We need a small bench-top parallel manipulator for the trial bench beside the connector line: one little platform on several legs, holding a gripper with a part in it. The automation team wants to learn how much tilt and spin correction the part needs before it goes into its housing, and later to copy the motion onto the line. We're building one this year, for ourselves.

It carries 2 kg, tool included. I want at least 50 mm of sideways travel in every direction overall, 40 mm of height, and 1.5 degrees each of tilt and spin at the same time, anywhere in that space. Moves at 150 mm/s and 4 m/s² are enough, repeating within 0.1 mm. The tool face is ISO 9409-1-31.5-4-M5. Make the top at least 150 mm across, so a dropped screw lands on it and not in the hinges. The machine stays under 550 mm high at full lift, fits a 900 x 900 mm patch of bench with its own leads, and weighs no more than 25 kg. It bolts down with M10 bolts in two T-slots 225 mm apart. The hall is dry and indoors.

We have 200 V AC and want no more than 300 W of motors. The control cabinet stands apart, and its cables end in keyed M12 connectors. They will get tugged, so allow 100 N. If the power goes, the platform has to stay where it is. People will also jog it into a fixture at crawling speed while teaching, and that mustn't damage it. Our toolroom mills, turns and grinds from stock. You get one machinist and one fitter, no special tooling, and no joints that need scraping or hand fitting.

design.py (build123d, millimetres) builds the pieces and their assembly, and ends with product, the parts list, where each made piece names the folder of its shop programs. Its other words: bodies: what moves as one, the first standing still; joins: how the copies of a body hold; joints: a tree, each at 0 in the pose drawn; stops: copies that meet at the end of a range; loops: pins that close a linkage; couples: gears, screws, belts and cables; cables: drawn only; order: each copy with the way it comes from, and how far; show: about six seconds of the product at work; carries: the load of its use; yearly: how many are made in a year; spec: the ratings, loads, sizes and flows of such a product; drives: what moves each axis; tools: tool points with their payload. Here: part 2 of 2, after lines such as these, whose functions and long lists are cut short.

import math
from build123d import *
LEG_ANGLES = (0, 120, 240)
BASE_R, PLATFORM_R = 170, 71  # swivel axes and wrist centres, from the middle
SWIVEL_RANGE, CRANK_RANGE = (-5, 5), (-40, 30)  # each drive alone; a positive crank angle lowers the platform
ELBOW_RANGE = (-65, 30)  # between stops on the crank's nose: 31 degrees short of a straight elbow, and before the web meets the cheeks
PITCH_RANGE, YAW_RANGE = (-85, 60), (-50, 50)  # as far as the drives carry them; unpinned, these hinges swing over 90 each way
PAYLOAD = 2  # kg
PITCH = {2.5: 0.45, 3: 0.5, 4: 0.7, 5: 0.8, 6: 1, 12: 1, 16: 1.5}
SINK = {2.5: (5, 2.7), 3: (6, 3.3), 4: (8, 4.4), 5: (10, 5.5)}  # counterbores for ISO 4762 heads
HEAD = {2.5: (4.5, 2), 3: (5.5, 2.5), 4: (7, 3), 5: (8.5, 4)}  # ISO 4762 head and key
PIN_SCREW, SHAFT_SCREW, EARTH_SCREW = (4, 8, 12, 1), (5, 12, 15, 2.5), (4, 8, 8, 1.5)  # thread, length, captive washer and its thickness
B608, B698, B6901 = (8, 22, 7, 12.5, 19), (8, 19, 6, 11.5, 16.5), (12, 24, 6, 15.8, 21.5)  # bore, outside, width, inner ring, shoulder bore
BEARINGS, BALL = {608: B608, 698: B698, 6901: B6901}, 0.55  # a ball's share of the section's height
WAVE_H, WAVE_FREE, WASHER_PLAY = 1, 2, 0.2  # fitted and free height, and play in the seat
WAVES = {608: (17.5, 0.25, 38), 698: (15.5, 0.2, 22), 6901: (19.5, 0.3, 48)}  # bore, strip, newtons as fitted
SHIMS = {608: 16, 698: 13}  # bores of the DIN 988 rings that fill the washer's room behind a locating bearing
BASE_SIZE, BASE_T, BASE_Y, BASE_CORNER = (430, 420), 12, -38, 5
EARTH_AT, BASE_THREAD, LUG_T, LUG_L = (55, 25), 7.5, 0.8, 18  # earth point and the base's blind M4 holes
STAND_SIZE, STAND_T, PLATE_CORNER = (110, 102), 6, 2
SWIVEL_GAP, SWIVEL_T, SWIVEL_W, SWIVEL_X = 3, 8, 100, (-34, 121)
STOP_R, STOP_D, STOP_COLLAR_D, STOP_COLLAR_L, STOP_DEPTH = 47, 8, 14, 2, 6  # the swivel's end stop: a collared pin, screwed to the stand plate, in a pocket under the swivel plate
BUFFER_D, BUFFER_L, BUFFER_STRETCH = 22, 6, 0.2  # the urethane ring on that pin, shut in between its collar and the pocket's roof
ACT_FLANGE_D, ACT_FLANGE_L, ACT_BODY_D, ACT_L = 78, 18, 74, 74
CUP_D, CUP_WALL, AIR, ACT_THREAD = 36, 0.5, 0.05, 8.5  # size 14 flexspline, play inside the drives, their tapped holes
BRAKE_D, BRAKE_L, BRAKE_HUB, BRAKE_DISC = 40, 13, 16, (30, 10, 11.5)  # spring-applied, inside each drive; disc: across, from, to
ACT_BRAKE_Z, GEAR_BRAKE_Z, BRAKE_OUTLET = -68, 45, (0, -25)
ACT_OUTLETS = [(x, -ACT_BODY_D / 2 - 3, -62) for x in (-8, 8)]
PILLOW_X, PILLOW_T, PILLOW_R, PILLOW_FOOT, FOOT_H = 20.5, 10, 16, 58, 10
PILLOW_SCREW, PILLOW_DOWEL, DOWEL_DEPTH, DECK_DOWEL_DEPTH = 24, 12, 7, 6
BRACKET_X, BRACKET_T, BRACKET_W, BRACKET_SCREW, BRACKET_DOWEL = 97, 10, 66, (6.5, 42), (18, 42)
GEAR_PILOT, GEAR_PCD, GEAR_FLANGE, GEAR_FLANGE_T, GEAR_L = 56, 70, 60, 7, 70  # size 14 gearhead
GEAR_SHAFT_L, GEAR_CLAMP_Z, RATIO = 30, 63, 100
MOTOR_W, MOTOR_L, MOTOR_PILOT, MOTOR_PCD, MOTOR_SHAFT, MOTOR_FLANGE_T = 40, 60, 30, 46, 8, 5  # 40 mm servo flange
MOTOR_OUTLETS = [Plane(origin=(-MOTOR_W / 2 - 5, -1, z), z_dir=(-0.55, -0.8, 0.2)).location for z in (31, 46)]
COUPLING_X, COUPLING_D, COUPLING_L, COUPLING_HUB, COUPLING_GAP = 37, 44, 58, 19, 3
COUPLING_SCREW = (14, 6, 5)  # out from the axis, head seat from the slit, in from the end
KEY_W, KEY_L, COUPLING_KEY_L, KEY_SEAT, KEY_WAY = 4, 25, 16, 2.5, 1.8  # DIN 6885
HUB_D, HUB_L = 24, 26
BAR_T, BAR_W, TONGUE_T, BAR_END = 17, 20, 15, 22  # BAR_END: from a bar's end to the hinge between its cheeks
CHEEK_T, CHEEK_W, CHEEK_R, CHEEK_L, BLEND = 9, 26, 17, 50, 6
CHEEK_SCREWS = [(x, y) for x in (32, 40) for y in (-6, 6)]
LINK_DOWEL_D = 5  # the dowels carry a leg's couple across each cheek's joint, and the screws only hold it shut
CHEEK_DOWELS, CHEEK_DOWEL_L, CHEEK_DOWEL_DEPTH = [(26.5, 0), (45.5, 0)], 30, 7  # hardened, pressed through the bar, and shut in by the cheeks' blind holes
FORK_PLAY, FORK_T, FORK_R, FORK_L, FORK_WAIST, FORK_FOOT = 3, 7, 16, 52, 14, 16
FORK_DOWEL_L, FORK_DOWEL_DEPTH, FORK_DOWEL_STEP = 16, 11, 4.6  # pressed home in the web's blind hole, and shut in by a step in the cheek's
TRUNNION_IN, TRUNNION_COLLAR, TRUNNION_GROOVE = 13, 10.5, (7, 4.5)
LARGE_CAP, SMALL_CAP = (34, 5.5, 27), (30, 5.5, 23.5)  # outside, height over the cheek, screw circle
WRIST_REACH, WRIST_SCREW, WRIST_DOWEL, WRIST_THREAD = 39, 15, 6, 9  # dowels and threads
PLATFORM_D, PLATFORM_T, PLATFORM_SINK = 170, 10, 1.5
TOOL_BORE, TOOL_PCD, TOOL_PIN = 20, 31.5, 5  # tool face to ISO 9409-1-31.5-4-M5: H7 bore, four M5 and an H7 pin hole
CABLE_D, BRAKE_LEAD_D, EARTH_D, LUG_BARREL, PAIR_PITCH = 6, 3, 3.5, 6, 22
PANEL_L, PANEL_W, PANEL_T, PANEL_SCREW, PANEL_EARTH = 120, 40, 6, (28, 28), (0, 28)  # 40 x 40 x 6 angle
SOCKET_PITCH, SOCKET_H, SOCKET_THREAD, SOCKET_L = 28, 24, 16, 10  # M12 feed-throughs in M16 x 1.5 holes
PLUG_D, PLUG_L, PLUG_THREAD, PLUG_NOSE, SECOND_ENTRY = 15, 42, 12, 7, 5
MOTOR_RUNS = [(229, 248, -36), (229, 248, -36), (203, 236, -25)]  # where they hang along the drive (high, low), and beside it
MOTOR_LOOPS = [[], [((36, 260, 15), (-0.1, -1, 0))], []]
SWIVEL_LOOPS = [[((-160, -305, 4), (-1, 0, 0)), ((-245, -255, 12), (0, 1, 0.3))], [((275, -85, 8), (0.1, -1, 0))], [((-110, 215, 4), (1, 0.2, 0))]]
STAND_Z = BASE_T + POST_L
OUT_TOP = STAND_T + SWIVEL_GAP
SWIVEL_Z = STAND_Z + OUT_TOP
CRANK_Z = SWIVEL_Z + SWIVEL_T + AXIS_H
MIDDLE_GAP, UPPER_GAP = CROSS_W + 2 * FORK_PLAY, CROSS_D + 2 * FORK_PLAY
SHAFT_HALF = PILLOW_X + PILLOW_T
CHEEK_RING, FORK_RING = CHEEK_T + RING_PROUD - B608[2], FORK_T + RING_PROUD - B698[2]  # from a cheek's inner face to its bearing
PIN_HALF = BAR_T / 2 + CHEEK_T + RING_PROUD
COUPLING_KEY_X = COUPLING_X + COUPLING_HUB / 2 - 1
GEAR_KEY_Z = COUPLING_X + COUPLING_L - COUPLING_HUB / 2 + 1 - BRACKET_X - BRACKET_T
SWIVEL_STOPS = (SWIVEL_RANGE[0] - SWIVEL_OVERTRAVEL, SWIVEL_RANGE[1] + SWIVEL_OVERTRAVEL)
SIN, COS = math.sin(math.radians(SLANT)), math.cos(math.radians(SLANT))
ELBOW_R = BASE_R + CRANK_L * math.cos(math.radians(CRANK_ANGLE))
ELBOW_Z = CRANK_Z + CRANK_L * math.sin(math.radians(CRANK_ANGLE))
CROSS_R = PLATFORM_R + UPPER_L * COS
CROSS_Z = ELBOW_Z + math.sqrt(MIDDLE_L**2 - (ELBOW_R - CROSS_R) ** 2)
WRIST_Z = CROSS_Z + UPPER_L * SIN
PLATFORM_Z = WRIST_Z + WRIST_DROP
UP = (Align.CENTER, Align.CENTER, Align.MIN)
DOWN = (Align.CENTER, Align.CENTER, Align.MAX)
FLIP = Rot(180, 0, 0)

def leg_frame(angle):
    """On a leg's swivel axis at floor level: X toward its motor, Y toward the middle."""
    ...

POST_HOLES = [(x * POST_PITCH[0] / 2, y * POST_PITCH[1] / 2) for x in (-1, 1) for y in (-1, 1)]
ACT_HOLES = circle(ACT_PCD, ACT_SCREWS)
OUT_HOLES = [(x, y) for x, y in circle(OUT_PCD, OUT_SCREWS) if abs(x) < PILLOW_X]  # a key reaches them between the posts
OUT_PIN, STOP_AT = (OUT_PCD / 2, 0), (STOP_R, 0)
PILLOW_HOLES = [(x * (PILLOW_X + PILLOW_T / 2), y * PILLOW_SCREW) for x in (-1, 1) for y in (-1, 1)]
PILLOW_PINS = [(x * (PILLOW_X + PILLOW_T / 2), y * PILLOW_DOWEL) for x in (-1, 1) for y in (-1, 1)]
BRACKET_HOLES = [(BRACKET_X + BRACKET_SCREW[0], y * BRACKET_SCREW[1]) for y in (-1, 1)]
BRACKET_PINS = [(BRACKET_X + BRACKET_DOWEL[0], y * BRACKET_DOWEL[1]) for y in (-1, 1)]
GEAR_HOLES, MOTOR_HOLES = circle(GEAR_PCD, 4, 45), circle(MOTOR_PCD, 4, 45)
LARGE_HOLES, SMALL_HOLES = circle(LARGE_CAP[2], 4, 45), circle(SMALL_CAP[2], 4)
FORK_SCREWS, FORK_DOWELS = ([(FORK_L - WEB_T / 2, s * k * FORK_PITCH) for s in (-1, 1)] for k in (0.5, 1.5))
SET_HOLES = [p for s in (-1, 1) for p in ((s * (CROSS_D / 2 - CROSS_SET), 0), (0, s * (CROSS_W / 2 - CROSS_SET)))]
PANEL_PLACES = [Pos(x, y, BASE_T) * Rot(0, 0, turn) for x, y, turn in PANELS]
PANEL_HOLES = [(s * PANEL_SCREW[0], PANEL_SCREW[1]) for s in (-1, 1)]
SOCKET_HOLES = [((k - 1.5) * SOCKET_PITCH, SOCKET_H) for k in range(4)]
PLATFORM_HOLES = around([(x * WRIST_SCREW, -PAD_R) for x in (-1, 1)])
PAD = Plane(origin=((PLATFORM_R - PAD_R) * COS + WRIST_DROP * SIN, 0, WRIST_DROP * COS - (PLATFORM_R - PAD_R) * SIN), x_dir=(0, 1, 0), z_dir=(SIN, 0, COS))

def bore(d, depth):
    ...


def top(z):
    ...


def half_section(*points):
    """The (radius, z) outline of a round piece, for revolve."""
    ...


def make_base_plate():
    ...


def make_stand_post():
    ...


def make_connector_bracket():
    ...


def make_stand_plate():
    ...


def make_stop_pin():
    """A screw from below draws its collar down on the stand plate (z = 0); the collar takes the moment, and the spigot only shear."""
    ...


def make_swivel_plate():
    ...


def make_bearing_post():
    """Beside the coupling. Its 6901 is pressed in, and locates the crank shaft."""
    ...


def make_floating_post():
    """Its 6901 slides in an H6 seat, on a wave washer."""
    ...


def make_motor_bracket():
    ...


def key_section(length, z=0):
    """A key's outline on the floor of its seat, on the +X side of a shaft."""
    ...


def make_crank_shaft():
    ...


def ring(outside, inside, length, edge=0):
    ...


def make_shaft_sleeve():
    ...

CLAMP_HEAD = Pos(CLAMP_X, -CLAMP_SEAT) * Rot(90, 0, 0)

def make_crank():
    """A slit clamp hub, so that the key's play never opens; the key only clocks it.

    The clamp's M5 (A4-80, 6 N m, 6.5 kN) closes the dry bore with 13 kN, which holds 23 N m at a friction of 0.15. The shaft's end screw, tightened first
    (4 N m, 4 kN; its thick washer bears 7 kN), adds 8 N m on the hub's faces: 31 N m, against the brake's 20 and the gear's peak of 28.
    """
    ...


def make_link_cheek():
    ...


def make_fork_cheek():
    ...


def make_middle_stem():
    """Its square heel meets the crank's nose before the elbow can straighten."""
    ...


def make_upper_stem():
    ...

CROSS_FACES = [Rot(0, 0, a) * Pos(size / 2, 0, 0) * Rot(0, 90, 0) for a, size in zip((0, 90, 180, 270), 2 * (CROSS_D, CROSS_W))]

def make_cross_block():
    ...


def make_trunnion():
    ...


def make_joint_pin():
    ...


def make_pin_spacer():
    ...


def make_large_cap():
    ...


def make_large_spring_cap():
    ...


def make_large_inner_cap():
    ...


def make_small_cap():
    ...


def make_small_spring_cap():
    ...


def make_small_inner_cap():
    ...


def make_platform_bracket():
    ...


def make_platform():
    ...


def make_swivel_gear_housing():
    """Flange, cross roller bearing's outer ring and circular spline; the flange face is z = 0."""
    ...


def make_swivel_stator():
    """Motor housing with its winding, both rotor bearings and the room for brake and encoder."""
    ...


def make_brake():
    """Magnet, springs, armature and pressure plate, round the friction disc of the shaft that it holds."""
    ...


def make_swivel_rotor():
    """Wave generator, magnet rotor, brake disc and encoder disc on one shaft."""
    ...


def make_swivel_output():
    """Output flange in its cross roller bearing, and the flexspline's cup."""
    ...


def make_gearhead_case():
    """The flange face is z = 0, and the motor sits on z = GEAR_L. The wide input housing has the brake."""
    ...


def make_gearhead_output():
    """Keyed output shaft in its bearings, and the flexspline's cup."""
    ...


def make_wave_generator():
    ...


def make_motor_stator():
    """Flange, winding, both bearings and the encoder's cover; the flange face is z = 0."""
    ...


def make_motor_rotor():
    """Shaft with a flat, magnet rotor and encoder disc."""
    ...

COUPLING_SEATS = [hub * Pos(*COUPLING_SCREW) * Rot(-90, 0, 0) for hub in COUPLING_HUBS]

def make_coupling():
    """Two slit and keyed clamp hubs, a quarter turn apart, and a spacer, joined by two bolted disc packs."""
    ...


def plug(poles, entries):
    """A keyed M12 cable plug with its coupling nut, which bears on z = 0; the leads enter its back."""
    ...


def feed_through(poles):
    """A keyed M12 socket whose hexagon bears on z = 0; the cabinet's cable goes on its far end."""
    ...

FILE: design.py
def make_earth_lug():
    """A crimped ring terminal that lies on z = 0; the wire enters its barrel along -X."""
    with BuildPart() as lug:
        with BuildSketch():
            Circle(4)
            Rectangle(LUG_L, 4, align=(Align.MIN, Align.CENTER))
            Circle(4.3 / 2, mode=Mode.SUBTRACT)
        extrude(amount=LUG_T)
        with Locations(Plane(origin=(LUG_L, 0, LUG_BARREL / 2), z_dir=(1, 0, 0))):
            Cylinder(LUG_BARREL / 2, 10, align=DOWN)
            bore(EARTH_D, 5)
    return lug.part


# ---- Standard parts
def socket(z, key, depth):
    with BuildSketch(top(z - depth)) as hexagon:
        RegularPolygon(key / 2, 6, major_radius=False)
    extrude(hexagon.sketch, depth, mode=Mode.SUBTRACT)


def shank(m, length):
    return (m / 2, 0.12 * m - length), (0.38 * m, -length), (0, -length)


def cap_screw(m, length):
    head, key = HEAD[m]
    with BuildPart() as screw:
        revolve(half_section((0, m), (0.45 * head, m), (head / 2, 0.9 * m), (head / 2, 0), (m / 2, 0), *shank(m, length)), Axis.Z)
        socket(m, key, 0.55 * m)
    return screw.part


def flat_screw(m, length):
    with BuildPart() as screw:
        revolve(half_section((0, 0), (1.12 * m, 0), (m / 2, -0.62 * m), *shank(m, length)), Axis.Z)
        socket(0, HEAD[m - 1][1], 0.44 * m)
    return screw.part


def washer_screw(m, length, washer, thick):
    """Button head with a captive washer, which bears on z = 0."""
    head = [(r * m, thick + z * m) for r, z in ((0, 0.55), (0.39, 0.55), (0.68, 0.39), (0.86, 0.22), (0.95, 0.08), (0.95, 0))]
    with BuildPart() as screw:
        revolve(half_section(*head, (washer / 2, thick), (washer / 2, 0), (m / 2, 0), *shank(m, length - thick)), Axis.Z)
        socket(thick + 0.55 * m, HEAD[m - 1][1], 0.33 * m)
    return screw.part


def set_screw(m, length):
    with BuildPart() as screw:
        revolve(half_section((0, 0), (m / 2, 0), *shank(m, length)), Axis.Z)
        socket(0, m / 2, 2)
    return screw.part


def dowel(d, length):
    with BuildPart() as pin:
        Cylinder(d / 2, length, align=UP)
        chamfer(pin.edges().filter_by(GeomType.CIRCLE), d / 10)
    return pin.part


def parallel_key(length):
    with BuildPart() as key:
        extrude(key_section(length), KEY_W)
    return key.part


def wave_washer(size):
    return ring(BEARINGS[size][1] - WASHER_PLAY, WAVES[size][0], WAVE_H)


def shim_ring(size):
    return ring(BEARINGS[size][1] - WASHER_PLAY, SHIMS[size], WAVE_H)


def ball_track(bearing, play, mode):
    """The ring that the balls sweep."""
    inside, outside, width, *_ = bearing
    with Locations((0, 0, width / 2)):
        Torus((outside + inside) / 4, BALL * (outside - inside) / 4 + play, mode=mode)


def inner_ring(bearing):
    with BuildPart() as part:
        add(ring(bearing[3], bearing[0], bearing[2], 0.2))
        ball_track(bearing, 0.02, Mode.SUBTRACT)
    return part.part


def outer_ring(bearing):
    """With balls and shields, which lie 0.3 below the rings' faces."""
    _, outside, width, inner, land = bearing
    r, land = inner / 2 + 0.02, land / 2 - 0.25
    with BuildPart() as part:
        revolve(half_section((r, 0.3), (land, 0.3), (land, 0), (outside / 2, 0), (outside / 2, width), (land, width), (land, width - 0.3), (r, width - 0.3)), Axis.Z)
        ball_track(bearing, 0, Mode.ADD)
    return part.part


# ---- Where each copy sits, the body it moves with, and the step that puts it there
PLACES, BODIES, ORDER, JOINS, JOINTS, STOPS, LOOPS, COUPLES, DRIVES, CABLES = {}, {"frame": []}, [], [], [], [], [], [], [], []


def point(place, *xyz):
    return [round(v, 4) for v in (place * Pos(*xyz or (0, 0, 0))).position]


def way(place, *xyz):
    return [round(v, 6) for v in (place * Pos(*xyz or (0, 0, 1))).position - place.position]


def copy(piece, body, place):
    PLACES.setdefault(piece, []).append(place)
    name = f"{piece}-{len(PLACES[piece])}"
    BODIES.setdefault(body, []).append(name)
    return name


def step(steps, names, direction, travel):
    steps.append({"put": names, "from": direction, "travel": travel} if steps else {"put": names})
    return names


def put(steps, piece, body, place, travel=20, toward=(0, 0, 1)):
    """One copy, which comes in from its own +Z unless told otherwise."""
    return step(steps, [copy(piece, body, place)], way(place, *toward), travel)[0]


def put_all(steps, piece, body, place, points, z, travel=25):
    return step(steps, [copy(piece, body, place * Pos(x, y, z)) for x, y in points], way(place), travel)


def put_bearing(steps, size, inside, outside, place, toward=1):
    return step(steps, [copy(f"Bearing {size} inner ring", inside, place), copy(f"Bearing {size} outer ring", outside, place)], way(place, 0, 0, toward), 20 if toward > 0 else 70)


def put_group(steps, name, aside, direction, travel):
    ORDER.append({"group": name, "steps": aside})
    step(steps, ["@" + name], direction, travel)


def press(names, into):
    # The 4 mm dowels for posts and brackets are m6 in H7, drawn at their nominal size on a step, and the locating 6901 lies in N7 against its shoulder: light drive fits
    JOINS.extend([name, into, "press"] for name in names)


def stops(joint, limits, *between):
    STOPS.extend({"joint": joint, "at": at, "between": list(between)} for at in limits)


def hinge(name, base, moves, place, limits=None):
    JOINTS.append({"name": name, "type": "hinge", "on": base, "moves": moves, "at": point(place), "axis": way(place), **({"range": list(limits)} if limits else {})})


def drive(joint, base, place, stator, rotor, wave, flexspline):
    """50 W servo motor (0.16 N m, 0.48 peak, 3000 rpm) and size 14 strain wave gear, whose ratings are the limit. The brake holds 20 N m at the joint."""
    hinge(f"{joint} rotor", base, f"{joint} rotor", place)
    COUPLES.append({"follows": f"{joint} rotor", "drive": joint, "ratio": -RATIO, "between": [wave, flexspline], "unit": True})
    DRIVES.append({"joint": joint, "by": [stator, rotor], "rated": 7.8, "peak": 28, "speed": 180, "brake": True})


def sides(place):
    return place, place * FLIP


def close_with_cap(steps, body, face, size, sizes, holes, kind):
    inner = kind == "inner cap"
    put(steps, f"{size} {kind}", body, face)
    put_all(steps, "Screw M2.5x10" if inner else "Screw M2.5x8", body, face, holes, sizes[1] - (0 if inner else SINK[2.5][1]))


def fit_cheeks(steps, body, bar, centre):
    """Two cheeks on a bar; centre lies on their hinge, with X toward the bar."""
    press(put_all(steps, "Dowel 5x30", body, centre, CHEEK_DOWELS, -CHEEK_DOWEL_L / 2, 35), bar)
    cheeks = []
    for side in sides(centre):
        cheeks.append(put(steps, "Link cheek", body, side * Pos(0, 0, BAR_T / 2)))
        put_all(steps, "Screw M3x12", body, side, CHEEK_SCREWS, BAR_T / 2 + CHEEK_T - SINK[3][1])
    return cheeks


def bond(rings, cheek):
    """The compound cures after the wave washer has set the preload, so no outer ring is left with play or can creep."""
    JOINS.append([rings[1], cheek, "glue"])


def fit_pin(steps, tongue, body, cheeks, centre, last_cap):
    """The screw clamps inner rings, spacers and tongue. The bearing under the pin's head locates, and the other is sprung."""
    (head, tail), stack, ring_z = sides(centre), [], BAR_T / 2 + CHEEK_RING
    put(steps, "Shim ring 608", body, head * Pos(0, 0, ring_z - WAVE_H))
    pin = put(stack, "Joint pin", tongue, tail)
    bond(put_bearing(stack, 608, tongue, body, head * Pos(0, 0, ring_z), -1), cheeks[0])
    put(stack, "Pin spacer", tongue, head * Pos(0, 0, TONGUE_T / 2), 40, (0, 0, -1))
    put_group(steps, f"{pin} with its bearing", stack, way(head), 45)
    put(steps, "Pin spacer", tongue, tail * Pos(0, 0, TONGUE_T / 2))
    put(steps, "Wave washer 608", body, tail * Pos(0, 0, ring_z - WAVE_H))
    bond(put_bearing(steps, 608, tongue, body, tail * Pos(0, 0, ring_z)), cheeks[1])
    put(steps, "Pin screw", tongue, tail * Pos(0, 0, PIN_HALF))
    for side, kind in ((head, "cap"), (tail, last_cap)):
        close_with_cap(steps, body, side * Pos(0, 0, BAR_T / 2 + CHEEK_T), "Large", LARGE_CAP, LARGE_HOLES, kind)


def fit_fork(steps, piece, body, cross, centre, gap, last_cap):
    """A stem and two dowelled cheeks round the cross; centre lies on their hinge, with X toward the stem. The first bearing locates, and the second is sprung."""
    name, ring_z = put(steps, piece, body, centre, 40, (1, 0, 0)), gap / 2 + FORK_RING
    for side, washer, kind in zip(sides(centre), ("Shim ring 698", "Wave washer 698"), ("cap", last_cap)):
        press(put_all(steps, "Dowel 5x16", body, side, FORK_DOWELS, gap / 2 - FORK_DOWEL_DEPTH), name)
        cheek = put(steps, "Fork cheek", body, side * Pos(0, 0, gap / 2))
        put_all(steps, "Screw M3x10", body, side, FORK_SCREWS, gap / 2 + FORK_T - SINK[3][1])
        put(steps, washer, body, side * Pos(0, 0, ring_z - WAVE_H))
        bond(put_bearing(steps, 698, cross, body, side * Pos(0, 0, ring_z)), cheek)
        put(steps, "Pin screw", cross, side * Pos(0, 0, ring_z + B698[2]))
        close_with_cap(steps, body, side * Pos(0, 0, gap / 2 + FORK_T), "Small", SMALL_CAP, SMALL_HOLES, kind)
    return name


def link_frame(leg, start, end, axis=(1, 0, 0)):
    """At start (radius, z), with X toward end and Z along the hinge."""
    a, b = (Vector(0, BASE_R - r, z) for r, z in (start, end))
    return leg * Plane(origin=a, x_dir=b - a, z_dir=axis).location


def drive_frame(leg, x):
    return leg * Plane(origin=(x, 0, CRANK_Z), x_dir=(0, 1, 0), z_dir=(1, 0, 0)).location


CRANK_AT, ELBOW_AT, CROSS_AT, WRIST_AT = (BASE_R, CRANK_Z), (ELBOW_R, ELBOW_Z), (CROSS_R, CROSS_Z), (PLATFORM_R, WRIST_Z)
WRIST_AXIS = (0, -SIN, COS)


def build_stand(n, leg):
    swivel, flange, steps = f"swivel {n}", leg * Pos(0, 0, STAND_Z), []
    put_all(ORDER, "Stand post", "frame", leg, POST_HOLES, BASE_T)
    _, stator, _, rotor, output = step(steps, [copy("Swivel gear housing", "frame", flange), copy("Swivel stator", "frame", flange),
                                               copy("Swivel brake", "frame", flange * Pos(0, 0, ACT_BRAKE_Z)), copy("Swivel rotor", f"{swivel} rotor", flange),
                                               copy("Swivel output", swivel, flange)], None, 0)
    put(steps, "Stand plate", "frame", flange)
    put_all(steps, "Flat screw M4x12", "frame", flange, ACT_HOLES, STAND_T - 0.1)
    pin = put(steps, "Stop pin", "frame", flange * Pos(*STOP_AT, STAND_T))
    put(steps, "Pin screw", "frame", flange * Pos(*STOP_AT) * FLIP)
    buffer = put(steps, "Stop buffer", "frame", flange * Pos(*STOP_AT, STAND_T + STOP_COLLAR_L))
    press([buffer], pin)
    put_group(ORDER, f"stand {n}", steps, [0, 0, 1], ACT_L + 10)
    put_all(ORDER, "Flat screw M5x16", "frame", flange, POST_HOLES, STAND_T - 0.1)
    # All seven dowels are pressed into the plate on the bench, and its six screws draw it onto the output: no press loads the cross roller bearing.
    deck, dowelled = leg * Pos(0, 0, SWIVEL_Z + SWIVEL_T), []
    plate = put(dowelled, "Swivel plate", swivel, leg * Pos(0, 0, SWIVEL_Z))
    press([put(dowelled, "Dowel 4x12", swivel, leg * Pos(*OUT_PIN, SWIVEL_Z + DOWEL_DEPTH) * FLIP)], plate)
    for piece, holes in (("Dowel 4x10", PILLOW_PINS), ("Dowel 4x12", BRACKET_PINS)):
        press(put_all(dowelled, piece, swivel, deck, holes, -DECK_DOWEL_DEPTH), plate)
    put_group(ORDER, f"{plate} with its dowels", dowelled, [0, 0, 1], 20)
    put_all(ORDER, "Screw M4x10", swivel, deck, OUT_HOLES, -SINK[4][1])
    hinge(swivel, "frame", swivel, flange, SWIVEL_RANGE)
    stops(swivel, SWIVEL_STOPS, plate, buffer)
    drive(swivel, "frame", flange, stator, rotor, rotor, output)


def build_crank_drive(n, leg):
    """Gives the crank's two cheeks."""
    swivel, crank, steps, geared = f"swivel {n}", f"crank {n}", [], []
    axis, deck = link_frame(leg, CRANK_AT, ELBOW_AT), leg * Pos(0, 0, SWIVEL_Z + SWIVEL_T)
    near, far, ring_x = drive_frame(leg, 0), drive_frame(leg, 0) * Rot(0, 180, 0), SHAFT_HALF - B6901[2]
    shaft = put(steps, "Crank shaft", crank, axis)
    _, outer = put_bearing(steps, 6901, crank, swivel, near * Pos(0, 0, ring_x), -1)
    press([outer], put(steps, "Bearing post", swivel, near * Pos(0, 0, PILLOW_X), 70, (0, 0, -1)))
    put(steps, "Shaft sleeve", crank, near * Pos(0, 0, HUB_L / 2), 70, (0, 0, -1))
    put(steps, "Key", crank, axis, 10, (1, 0, 0))
    arm = put(steps, "Crank", crank, axis, 50, (0, 0, -1))
    cheeks = fit_cheeks(steps, crank, arm, link_frame(leg, ELBOW_AT, CRANK_AT))
    put_group(ORDER, f"crank unit {n}", steps, [0, 0, 1], 20)
    put_all(ORDER, "Screw M4x16", swivel, deck, PILLOW_HOLES[2:], FOOT_H)
    # The floating post goes over the shaft's bare end and down on its dowels; only then does its bearing go in.
    ORDER.append({"put": [copy("Floating post", swivel, far * Pos(0, 0, PILLOW_X))], "path": [[0, 0, 4.4], [25 * v for v in way(far)]]})
    put_all(ORDER, "Screw M4x16", swivel, deck, PILLOW_HOLES[:2], FOOT_H)
    put(ORDER, "Shaft sleeve", crank, far * Pos(0, 0, HUB_L / 2))
    put(ORDER, "Wave washer 6901", swivel, far * Pos(0, 0, ring_x - WAVE_H))
    put_bearing(ORDER, 6901, crank, swivel, far * Pos(0, 0, ring_x))
    put(ORDER, "Shaft screw", crank, far * Pos(0, 0, SHAFT_HALF))
    put(ORDER, "Screw M5x16", crank, axis * CLAMP_HEAD, 30)
    JOINS.append([arm, shaft, "clamp"])
    put(ORDER, "Coupling key", crank, axis * Pos(0, 0, COUPLING_KEY_X), 10, (1, 0, 0))
    hub = axis * Pos(0, 0, COUPLING_X) * Rot(0, 0, -90)
    coupling = put(ORDER, "Coupling", crank, hub, 25)
    put(ORDER, "Motor bracket", swivel, drive_frame(leg, BRACKET_X), 20, (0, 1, 0))
    put_all(ORDER, "Screw M5x12", swivel, deck, BRACKET_HOLES, FOOT_H - SINK[5][1])
    gear, motor = drive_frame(leg, BRACKET_X + BRACKET_T), drive_frame(leg, BRACKET_X + BRACKET_T + GEAR_L)
    keyed = hub * Pos(0, 0, BRACKET_X + BRACKET_T - COUPLING_X)
    _, _, output, wave = step(geared, [copy("Gearhead case", swivel, gear), copy("Gearhead brake", swivel, gear * Pos(0, 0, GEAR_BRAKE_Z)),
                                       copy("Gearhead output", crank, keyed), copy("Wave generator", f"{crank} rotor", gear)], None, 0)
    put(geared, "Coupling key", crank, keyed * Pos(0, 0, GEAR_KEY_Z), 10, (1, 0, 0))
    put_group(ORDER, f"gearhead {n}", geared, way(gear), 40)
    put_all(ORDER, "Screw M5x16", swivel, gear, GEAR_HOLES, GEAR_FLANGE_T, GEAR_L + 15)
    for screw in COUPLING_SEATS:
        put(ORDER, "Screw M4x16", crank, hub * screw, 30)
    JOINS.extend([coupling, end, "clamp"] for end in (shaft, output))
    stator, rotor = step(ORDER, [copy("Motor stator", swivel, motor), copy("Motor rotor", f"{crank} rotor", motor)], way(motor), 30)
    put_all(ORDER, "Screw M4x12", swivel, motor, MOTOR_HOLES, MOTOR_FLANGE_T, MOTOR_L + 15)
    put(ORDER, "Set screw M4x5", f"{crank} rotor", gear * Pos(0, MOTOR_SHAFT / 2 - 0.5 + 5, GEAR_CLAMP_Z) * Rot(-90, 0, 0), 35)
    hinge(crank, swivel, crank, axis, CRANK_RANGE)
    drive(crank, swivel, motor, stator, rotor, wave, output)
    return cheeks


def build_leg(n, leg, hung):
    """Built on the bench, then hung under the platform, where its two screws draw the bracket's dowels into the platform."""
    crank, middle, cross, upper, steps = f"crank {n}", f"middle link {n}", f"cross {n}", f"upper link {n}", []
    elbow, lower_fork = link_frame(leg, ELBOW_AT, CRANK_AT), link_frame(leg, CROSS_AT, ELBOW_AT)
    upper_fork, wrist = link_frame(leg, CROSS_AT, WRIST_AT, WRIST_AXIS), link_frame(leg, WRIST_AT, CROSS_AT, WRIST_AXIS)
    block = upper_fork * Rot(0, 90, 0)
    put(steps, "Cross block", cross, block)
    for face in CROSS_FACES:
        put(steps, "Trunnion", cross, block * face)
    put_all(steps, "Set screw M4x10", cross, block, SET_HOLES, TRUNNION_GROOVE[0] / 2 + 10)
    heel = fit_fork(steps, "Middle stem", middle, cross, lower_fork, MIDDLE_GAP, "spring cap")
    cheeks = fit_cheeks(steps, upper, fit_fork(steps, "Upper stem", upper, cross, upper_fork, UPPER_GAP, "inner cap"), wrist)
    nose = wrist * Rot(0, 0, 180)
    bracket = put(steps, "Platform bracket", "platform", nose, 40, (1, 0, 0))
    press(put_all(steps, "Dowel 4x12", "platform", nose * PAD.location, [(-WRIST_DOWEL, 0), (WRIST_DOWEL, 0)], -DOWEL_DEPTH), bracket)
    fit_pin(steps, "platform", upper, cheeks, wrist, "inner cap")
    put_group(hung, f"leg {n}", steps, [0, 0, -1], 15)
    put_all(hung, "Screw M4x16", "platform", Pos(), PLATFORM_HOLES[2 * n - 2:2 * n], PLATFORM_Z + PLATFORM_T - PLATFORM_SINK)
    hinge(f"elbow {n}", crank, middle, elbow * FLIP, ELBOW_RANGE)
    stops(f"elbow {n}", ELBOW_RANGE, heel, f"Crank-{n}")
    hinge(f"cross pitch {n}", middle, cross, lower_fork, PITCH_RANGE)
    hinge(f"cross yaw {n}", cross, upper, upper_fork, YAW_RANGE)
    if n == 1:
        hinge("wrist 1", upper, "platform", wrist, YAW_RANGE)
    else:
        outer, inner = ({"between": [upper, "platform"], "at": point(side, 0, 0, PIN_HALF - B608[2] / 2), "axis": way(wrist)} for side in sides(wrist))
        LOOPS.extend([outer, {**inner, "type": "ball"}])


def fit_panel(place):
    """Gives the places of its four sockets."""
    put(ORDER, "Connector bracket", "frame", place)
    put_all(ORDER, "Screw M4x12", "frame", place, PANEL_HOLES, PANEL_T)
    return [place * Plane.XZ.location * Pos(x, z) for x, z in SOCKET_HOLES]


def plug_in(kind, socket_at):
    """Gives the plug's back, where its leads enter."""
    put(ORDER, f"{kind} socket", "frame", socket_at, 25)
    put(ORDER, f"{kind} plug", "frame", socket_at * Pos(0, 0, SOCKET_L), 10)
    return socket_at * Pos(0, 0, SOCKET_L + PLUG_L)


def lay_cable(d, start, run, end):
    """From a drive's outlet through (point, direction) pairs to the back of a plug."""
    CABLES.append({"d": d, "finish": "black rubber", "through": [*start, *[["frame", p, list(w)] for p, w in run], ["frame", point(end), way(end, 0, 0, -1)]]})


def abreast(loop, offset):
    """One cable of a pair, so far to the left of their middle."""
    return [(point(Pos(Vector(p) + Vector(-w[1], w[0]).normalized() * offset)), w) for p, w in loop]


def tied_on(run, toward):
    """A lead along a cable: on that side of it where it hangs, and on top where it lies."""
    return [(point(Pos(Vector(p) + Vector(w).cross(Vector(toward) + (0, 0, 1)).cross(Vector(w)).normalized() * SECOND_ENTRY)), w) for p, w in run]


def build_cables(n, leg, crank_sockets, swivel_sockets):
    swivel, motor, flange = f"swivel {n}", drive_frame(leg, BRACKET_X + BRACKET_T + GEAR_L), leg * Pos(0, 0, STAND_Z)
    high, low, beside = MOTOR_RUNS[n - 1]
    for k, kind in enumerate(("Motor", "Encoder")):
        outlet, lane = motor * MOTOR_OUTLETS[k], (k - 0.5) * PAIR_PITCH
        hanging = [(point(leg, high + 10 * k, beside, CRANK_Z - 50), way(leg, 0.25, 0, -1)), (point(leg, low + 8 * k, beside - 2, 75), way(leg, 0.2, -0.1, -1))]
        run, end = hanging + abreast(MOTOR_LOOPS[n - 1], -lane), plug_in(kind, crank_sockets[k])
        lay_cable(CABLE_D, [[swivel, point(outlet), way(outlet)]], run, end)
        if kind == "Motor":  # the brake's lead runs under the motor, and is tied to its cable from there
            tucked = [[swivel, point(motor, *BRAKE_OUTLET, 0), way(motor)], [swivel, point(leg, high - 12, beside / 2, CRANK_Z - 27), way(leg, 0.8, -1, -0.5)]]
            lay_cable(BRAKE_LEAD_D, tucked, tied_on(run, way(end, 0, 0, -1)), end * Pos(0, SECOND_ENTRY))
        falling = [(point(leg, ACT_OUTLETS[k][0] - 28, -72 - lane / 2, 52), way(leg, -0.8, -0.1, -0.55))]
        lay_cable(CABLE_D, [["frame", point(flange, *ACT_OUTLETS[k]), way(leg, 0, -1, 0)]], falling + abreast(SWIVEL_LOOPS[n - 1], lane), plug_in(kind, swivel_sockets[1 - k]))


def build_earth():
    """A strap from the base plate's own screw to the back panel, where the cabinet's earth comes in."""
    lugs = Pos(*EARTH_AT, BASE_T) * Rot(0, 0, 180), PANEL_PLACES[1] * Pos(*PANEL_EARTH, PANEL_T) * Rot(0, 0, 90)
    for lug in lugs:
        put(ORDER, "Earth lug", "frame", lug)
        put(ORDER, "Earth screw", "frame", lug * Pos(0, 0, LUG_T))
    CABLES.append({"d": EARTH_D, "finish": "green plastic", "through": [["frame", point(lug, LUG_L, 0, LUG_BARREL / 2), way(lug, s, 0, 0)] for lug, s in zip(lugs, (1, -1))]})


LEGS, HUNG = [(n, leg_frame(angle)) for n, angle in enumerate(LEG_ANGLES, 1)], []
put(ORDER, "Base plate", "frame", Pos())
SOCKETS = [fit_panel(place) for place in PANEL_PLACES]
build_earth()
for number, frame in LEGS:
    build_stand(number, frame)
CRANK_CHEEKS = [build_crank_drive(number, frame) for number, frame in LEGS]
put(HUNG, "Platform", "platform", Pos(0, 0, PLATFORM_Z))
for number, frame in LEGS:
    build_leg(number, frame, HUNG)
# The platform is lowered on a 20 mm setting bar with a collar, which stands in the base's middle bore, and the brakes hold the cranks at home.
# So one gripper leads a heel between its cheeks and the other slides the pin in, one elbow after another; the bar is then drawn out upward.
put_group(ORDER, "platform with its legs", HUNG, [0, 0, 1], 40)
for (number, frame), pair in zip(LEGS, CRANK_CHEEKS):
    fit_pin(ORDER, f"middle link {number}", f"crank {number}", pair, link_frame(frame, ELBOW_AT, CRANK_AT), "spring cap")
for number, frame in LEGS:
    build_cables(number, frame, SOCKETS[number - 1][:2], SOCKETS[number - 2][2:])
DRIVEN = [entry["joint"] for entry in DRIVES]
for entry in JOINTS:
    if entry["name"] in DRIVEN:  # nothing has to move first: while one axis runs, the other five servos hold home
        entry["after"] = {name: 0 for name in DRIVEN if name != entry["name"]}


def copies(piece, shape):
    return [place * shape for place in PLACES[piece]]


if __name__ == "__main__":
    assembly = Compound(children=[
        *copies("Base plate", make_base_plate()),  # Base plate
        *copies("Stand post", make_stand_post()),  # Stand post
        *copies("Connector bracket", make_connector_bracket()),  # Connector bracket
        *copies("Stand plate", make_stand_plate()),  # Stand plate
        *copies("Stop pin", make_stop_pin()),  # Stop pin
        *copies("Swivel plate", make_swivel_plate()),  # Swivel plate
        *copies("Bearing post", make_bearing_post()),  # Bearing post
        *copies("Floating post", make_floating_post()),  # Floating post
        *copies("Motor bracket", make_motor_bracket()),  # Motor bracket
        *copies("Crank shaft", make_crank_shaft()),  # Crank shaft
        *copies("Shaft sleeve", make_shaft_sleeve()),  # Shaft sleeve
        *copies("Crank", make_crank()),  # Crank
        *copies("Link cheek", make_link_cheek()),  # Link cheek
        *copies("Fork cheek", make_fork_cheek()),  # Fork cheek
        *copies("Middle stem", make_middle_stem()),  # Middle stem
        *copies("Upper stem", make_upper_stem()),  # Upper stem
        *copies("Cross block", make_cross_block()),  # Cross block
        *copies("Trunnion", make_trunnion()),  # Trunnion
        *copies("Joint pin", make_joint_pin()),  # Joint pin
        *copies("Pin spacer", make_pin_spacer()),  # Pin spacer
        *copies("Large cap", make_large_cap()),  # Large cap
        *copies("Large spring cap", make_large_spring_cap()),  # Large spring cap
        *copies("Large inner cap", make_large_inner_cap()),  # Large inner cap
        *copies("Small cap", make_small_cap()),  # Small cap
        *copies("Small spring cap", make_small_spring_cap()),  # Small spring cap
        *copies("Small inner cap", make_small_inner_cap()),  # Small inner cap
        *copies("Platform bracket", make_platform_bracket()),  # Platform bracket
        *copies("Platform", make_platform()),  # Platform
        *copies("Swivel gear housing", make_swivel_gear_housing()),  # Swivel gear housing
        *copies("Swivel stator", make_swivel_stator()),  # Swivel stator
        *copies("Swivel brake", make_brake()),  # Swivel brake
        *copies("Swivel rotor", make_swivel_rotor()),  # Swivel rotor
        *copies("Swivel output", make_swivel_output()),  # Swivel output
        *copies("Gearhead case", make_gearhead_case()),  # Gearhead case
        *copies("Gearhead brake", make_brake()),  # Gearhead brake
        *copies("Gearhead output", make_gearhead_output()),  # Gearhead output
        *copies("Wave generator", make_wave_generator()),  # Wave generator
        *copies("Motor stator", make_motor_stator()),  # Motor stator
        *copies("Motor rotor", make_motor_rotor()),  # Motor rotor
        *copies("Coupling", make_coupling()),  # Coupling
        *copies("Motor plug", plug(6, [(0, CABLE_D), (SECOND_ENTRY, BRAKE_LEAD_D)])),  # Motor plug
        *copies("Encoder plug", plug(8, [(0, CABLE_D)])),  # Encoder plug
        *copies("Motor socket", feed_through(6)),  # Motor socket
        *copies("Encoder socket", feed_through(8)),  # Encoder socket
        *copies("Bearing 6901 inner ring", inner_ring(B6901)),  # Bearing 6901 inner ring
        *copies("Bearing 6901 outer ring", outer_ring(B6901)),  # Bearing 6901 outer ring
        *copies("Bearing 608 inner ring", inner_ring(B608)),  # Bearing 608 inner ring

        *copies("Bearing 608 outer ring", outer_ring(B608)),  # Bearing 608 outer ring
        *copies("Bearing 698 inner ring", inner_ring(B698)),  # Bearing 698 inner ring
        *copies("Bearing 698 outer ring", outer_ring(B698)),  # Bearing 698 outer ring
        *copies("Wave washer 6901", wave_washer(6901)),  # Wave washer 6901
        *copies("Wave washer 608", wave_washer(608)),  # Wave washer 608
        *copies("Wave washer 698", wave_washer(698)),  # Wave washer 698
        *copies("Shim ring 608", shim_ring(608)),  # Shim ring 608
        *copies("Shim ring 698", shim_ring(698)),  # Shim ring 698
        *copies("Key", parallel_key(KEY_L)),  # Key
        *copies("Coupling key", parallel_key(COUPLING_KEY_L)),  # Coupling key
        *copies("Earth lug", make_earth_lug()),  # Earth lug
        *copies("Stop buffer", ring(BUFFER_D, STOP_D, BUFFER_L)),  # Stop buffer
        *copies("Dowel 4x10", dowel(4, 10)),  # Dowel 4x10
        *copies("Dowel 4x12", dowel(4, 12)),  # Dowel 4x12
        *copies("Dowel 5x16", dowel(LINK_DOWEL_D, FORK_DOWEL_L)),  # Dowel 5x16
        *copies("Dowel 5x30", dowel(LINK_DOWEL_D, CHEEK_DOWEL_L)),  # Dowel 5x30
        *copies("Screw M2.5x8", cap_screw(2.5, 8)),  # Screw M2.5x8
        *copies("Screw M2.5x10", cap_screw(2.5, 10)),  # Screw M2.5x10
        *copies("Screw M3x10", cap_screw(3, 10)),  # Screw M3x10
        *copies("Screw M3x12", cap_screw(3, 12)),  # Screw M3x12
        *copies("Screw M4x10", cap_screw(4, 10)),  # Screw M4x10
        *copies("Screw M4x12", cap_screw(4, 12)),  # Screw M4x12
        *copies("Screw M4x16", cap_screw(4, 16)),  # Screw M4x16
        *copies("Screw M5x12", cap_screw(5, 12)),  # Screw M5x12
        *copies("Screw M5x16", cap_screw(5, 16)),  # Screw M5x16
        *copies("Flat screw M4x12", flat_screw(4, 12)),  # Flat screw M4x12
        *copies("Flat screw M5x16", flat_screw(5, 16)),  # Flat screw M5x16
        *copies("Pin screw", washer_screw(*PIN_SCREW)),  # Pin screw
        *copies("Earth screw", washer_screw(*EARTH_SCREW)),  # Earth screw
        *copies("Shaft screw", washer_screw(*SHAFT_SCREW)),  # Shaft screw
        *copies("Set screw M4x5", set_screw(4, 5)),  # Set screw M4x5
        *copies("Set screw M4x10", set_screw(4, 10)),  # Set screw M4x10
    ])

ALUMINIUM, STAINLESS, PIN_STEEL = "aluminium 6061-T6", "stainless steel 303", "alloy steel 42CrMo4"
ACTUATOR = "flat servo actuator 200 V 50 W with strain wave reducer size 14 100:1, cross roller bearing, spring-applied brake 24 V 6 W 0.2 N m and multi-turn absolute encoder"
GEARHEAD = "strain wave gearbox size 14 100:1, keyed 12 mm output shaft, spring-applied input brake 24 V 6 W 0.2 N m, for a 40 mm servo motor"
SERVO = "AC servo motor 40 mm 200 V 50 W 3000 rpm with 17 bit multi-turn absolute encoder"
CONNECTORS = {"Motor": "5 poles and earth, 630 V 8 A", "Encoder": "8 poles, 30 V 2 A"}
SCREWS = {"Screw": "ISO4762", "Flat screw": "ISO10642", "Set screw": "ISO4026"}


def made(material, finish, *names):
    return {name: {"folder": name.lower().replace(" ", "_"), "material": material, "finish": finish} for name in names}


def bought(name, finish, material, grams, *threads):
    return {"bought": name, "finish": finish, "material": material, "grams": grams, **({"threads": list(threads)} if threads else {})}


def threads(m, place, points, start, end):
    return [{"male": False, "d": m, "pitch": PITCH[m], "from": point(place, x, y, start), "to": point(place, x, y, end)} for x, y in points]


def male(m, end):
    return {"male": True, "d": m, "pitch": PITCH[m], "from": [0, 0, 0], "to": [0, 0, end]}


def pose(cranks, swivels, seconds):
    return {"move": {f"{joint} {n}": angle for joint, angles in (("crank", cranks), ("swivel", swivels)) for n, angle in enumerate(angles, 1)}, "seconds": seconds}


product = {
    "name": "Three-legged parallel manipulator with fine adjustment of orientation",
    "yearly": 1,
    "pieces": {
        **made(ALUMINIUM, "aluminium", "Base plate", "Connector bracket", "Stand plate", "Swivel plate", "Bearing post", "Floating post", "Motor bracket", "Crank", "Link cheek",
               "Fork cheek", "Middle stem", "Upper stem", "Cross block", "Large cap", "Large spring cap", "Large inner cap", "Small cap", "Small spring cap",
               "Small inner cap", "Platform bracket", "Platform"),
        **made(STAINLESS, "stainless steel", "Stand post", "Stop pin", "Shaft sleeve", "Pin spacer"),
        **made(PIN_STEEL, "steel", "Crank shaft", "Joint pin", "Trunnion"),
        "Swivel gear housing": bought(ACTUATOR, "aluminium", "aluminium", 330, *threads(4, Pos(), ACT_HOLES, 0, -ACT_THREAD)),
        "Swivel stator": bought(ACTUATOR, "black paint", "aluminium", 560),
        "Swivel brake": bought(ACTUATOR, "steel", "steel", 85),
        "Swivel rotor": bought(ACTUATOR, "steel", "steel", 150),
        "Swivel output": bought(ACTUATOR, "steel", "steel", 210, *threads(4, Pos(), OUT_HOLES, OUT_TOP, OUT_TOP - ACT_THREAD)),
        "Gearhead case": bought(GEARHEAD, "aluminium", "aluminium", 460, *threads(4, Pos(), MOTOR_HOLES, GEAR_L, GEAR_L - ACT_THREAD)),
        "Gearhead brake": bought(GEARHEAD, "steel", "steel", 85),
        "Gearhead output": bought(GEARHEAD, "steel", "steel", 160),
        "Wave generator": bought(GEARHEAD, "steel", "steel", 80, *threads(4, Pos(0, 0, GEAR_CLAMP_Z) * Rot(-90, 0, 0), [(0, 0)], BRAKE_HUB / 2, MOTOR_SHAFT / 2)),
        "Motor stator": bought(SERVO, "black paint", "aluminium", 280),
        "Motor rotor": bought(SERVO, "steel", "steel", 70),
        "Coupling": bought("double disc clamp coupling 44 x 58, keyed bores 12 and 12, 15 N m rated, 30 peak", "aluminium", "aluminium", 200,
                           *[t for screw in COUPLING_SEATS for t in threads(4, screw, [(0, 0)], -COUPLING_SCREW[1] - 0.5, -18)]),
        **{f"{kind} plug": bought(f"keyed M12 cable plug, {rating}", "black plastic", "PA6", 20, male(PLUG_THREAD, -PLUG_NOSE)) for kind, rating in CONNECTORS.items()},
        **{f"{kind} socket": bought(f"keyed M12 feed-through socket, {rating}", "nickel", "brass", 25, male(SOCKET_THREAD, -2 * PANEL_T),
                                    *threads(PLUG_THREAD, Pos(), [(0, 0)], SOCKET_L, SOCKET_L - PLUG_NOSE - 1)) for kind, rating in CONNECTORS.items()},
        **{f"Bearing {size} {part} ring": {"bought": f"BEARING {size}"} for size in BEARINGS for part in ("inner", "outer")},
        **{f"Wave washer {size}": bought(f"bearing preload wave washer {bore_d} x {BEARINGS[size][1] - WASHER_PLAY} x {strip}, free height {WAVE_FREE}, {newtons} N at {WAVE_H}",
                                         "blackened steel", "spring steel", 0.3) for size, (bore_d, strip, newtons) in WAVES.items()},
        **{f"Shim ring {size}": bought(f"shim ring DIN 988 {bore_d}x{BEARINGS[size][1]}x{WAVE_H}", "steel", "steel", 1.3) for size, bore_d in SHIMS.items()},
        "Key": bought("parallel key DIN 6885 A 4x4x25", "steel", "steel", 3),
        "Coupling key": bought("parallel key DIN 6885 A 4x4x16", "steel", "steel", 2),
        "Earth lug": bought("crimped ring terminal M4, 2.5 mm2", "copper", "copper", 1.5),
        **{name: bought(f"button head screw M{m}x{length} with captive {washer} x {thick} {kind} washer", "stainless steel", "stainless steel", grams, male(m, thick - length))
           for name, (m, length, washer, thick), kind, grams in (("Pin screw", PIN_SCREW, "plain", 2), ("Shaft screw", SHAFT_SCREW, "thick", 5.5),
                                                                 ("Earth screw", EARTH_SCREW, "toothed", 1.5))},
        **{f"Dowel {size}": {"bought": f"ISO2338 {size}"} for size in ("4x10", "4x12", "5x16")},
        "Dowel 5x30": bought("hardened dowel pin ISO 8734 A 5 m6 x 30, 58 HRC", "steel", "bearing steel 100Cr6", 4.6),
        "Stop buffer": bought(f"urethane buffer ring {STOP_D} x {BUFFER_D} x {BUFFER_L}, 90 Shore A", "black rubber", "TPU", 2.4),
        **{name: {"bought": f"{SCREWS[kind]} {size}", "finish": "stainless steel" if kind == "Flat screw" or name == "Screw M5x16" else "blackened steel"}
           for name in PLACES for kind, _, size in [name.rpartition(" ")] if kind in SCREWS},
    },
    "bodies": BODIES,
    "joins": JOINS,
    "joints": JOINTS,
    "stops": STOPS,
    "loops": LOOPS,
    "couples": COUPLES,
    # Without power each brake holds 20 N m, against the 3.4 N m that weight and payload ask, so the platform stays where it stopped.
    # A swivel's 28 N m peak goes up its leg as a couple of 40 N m: 1320 N across each wrist cheek, which is 3.2 kN on its near dowel (160 MPa in shear, a fifth
    # of what it bears; 105 MPa in its hole), and 1.7 kN on each fork dowel (87 MPa). No friction is counted.
    # The hinge bearings (static ratings: 608 1370 N, 698 910 N) would not bear the gears' peak, so all six amplifiers are limited to 8 N m at the joint.
    # The work asks 6.4 N m of a crank and 5.5 of a swivel. Stalled at that limit, a 608 and a 698 take:
    #   480 and 250 N with both drives of a leg pushing, and 390 N on a 608 with the elbows shut on their stops;
    #   530 and 300 N with the platform blocked at its rim at home, and 1100 and 620 N in the worst pose and direction of the work space, with a swivel on its buffer.
    # Pushed from outside until the brakes slip, they take 1200 and 620 N. No limit acts on the rotors' momentum, so jogging and a program's first run are held to 5 deg/s,
    # at which a collision adds under 2 N m, and to 6 N m at the joint, so that both together stay within those 8.
    # No guards: the cranks and elbows can pinch, so it must run bolted to its table, with hands kept clear. That isn't enough: before release it needs a closed guard,
    # standing on the bench by itself, whose door switch cuts the motors and sets the brakes. Neither is in this model yet.
    "drives": DRIVES,
    "tools": [{"on": "Platform-1", "at": [0, 0, PLATFORM_Z + PLATFORM_T], "payload_kg": PAYLOAD}],
    "carries": [{"on": ["Platform-1"], "newtons": 10 * PAYLOAD}],
    # Supply, all from the control cabinet, which is left out:
    #   200 V AC, 3 A: a 5 A breaker, a filter and a contactor feed six servo amplifiers (0.6 A rated, 2 A peak each); their control power bypasses the contactor.
    #   Each amplifier's torque limit is 0.4 A (8 N m at the joint), or 0.3 A (6 N m) in jogging and a program's first run, plus only what its own rotor takes to speed up; 0.1 s at the limit is a fault of that axis.
    #   24 V DC, 3 A, fused: motion controller, contactor coil and six brakes (0.25 A each), each released by its amplifier's brake output.
    #   The latching stop button, or a fault of any axis, opens the contactor and the brakes' 24 V together: the torque goes, and the springs apply all six brakes.
    #   Jogging needs a three-position enabling switch held halfway; let go or squeezed hard, it opens both too.
    #   24 V DC, 2 A, fused, from a 1.2 Ah battery on a float charger: the brake release, which neither stop button, contactor nor mains can cut. Its hand box lies by
    #   the stop button, beside the machine, and has six shrouded hold-to-run buttons. Each changes one brake's pair over from its amplifier to the battery, and opens the contactor's coil.
    #   So one person frees a trapped hand with the stop latched: the released axis turns against about 4 N m of gear friction (50 N at an elbow), and locks when let go.
    #   5 V DC, 0.15 A from each amplifier: its motor's encoder.
    #   3.6 V DC, 0.05 mA from a lithium cell on each amplifier: keeps that encoder's turn count while the mains are off.
    #   If a count is lost, or a drive changed, the stop is latched, and the axis released and turned by hand until a 4 mm gauge pin enters its zero holes.
    #   Earth: a core in each motor cable, and a 2.5 mm2 strap from the base plate's own screw to the back panel.
    # Crank motors 1 to 3 and swivel actuators 1 to 3 each have an amplifier and two plugs. Motor plug: U, V, W, earth and the brake's pair (6 x 0.5 mm2;
    # a crank's brake pair is a lead of its own, from the gearhead). Encoder plug: 5 V, 0 V, battery and data pairs (6 x 0.2 mm2, shielded).
    # No wire crosses a passive joint. The leads reach only their own panel, whose sockets take the pull of the cabinet's cables.
    "cables": CABLES,
    "order": ORDER,
    "show": [
        pose((-28, -28, -28), (0, 0, 0), 0.9),
        pose((12, 12, 12), (0, 0, 0), 1.2),
        pose((-28, 10, 10), (0, 0, 0), 0.8),
        pose((10, -28, 10), (0, 0, 0), 0.7),
        pose((10, 10, -28), (0, 0, 0), 0.7),
        pose((0, 0, 0), (4, -4, 4), 0.7),
        pose((0, 0, 0), (-4, 4, -4), 0.7),
        pose((0, 0, 0), (0, 0, 0), 0.4),
    ],
    "spec": {
        "grams": 22000,
        "volts": 200,
        "watts": 300,
        "mates": [["Platform-1", f"PCD {TOOL_PCD}"]],
        "loads": [{"joint": entry["joint"], "newton_metres": entry["peak"]} for entry in DRIVES],
    },
}
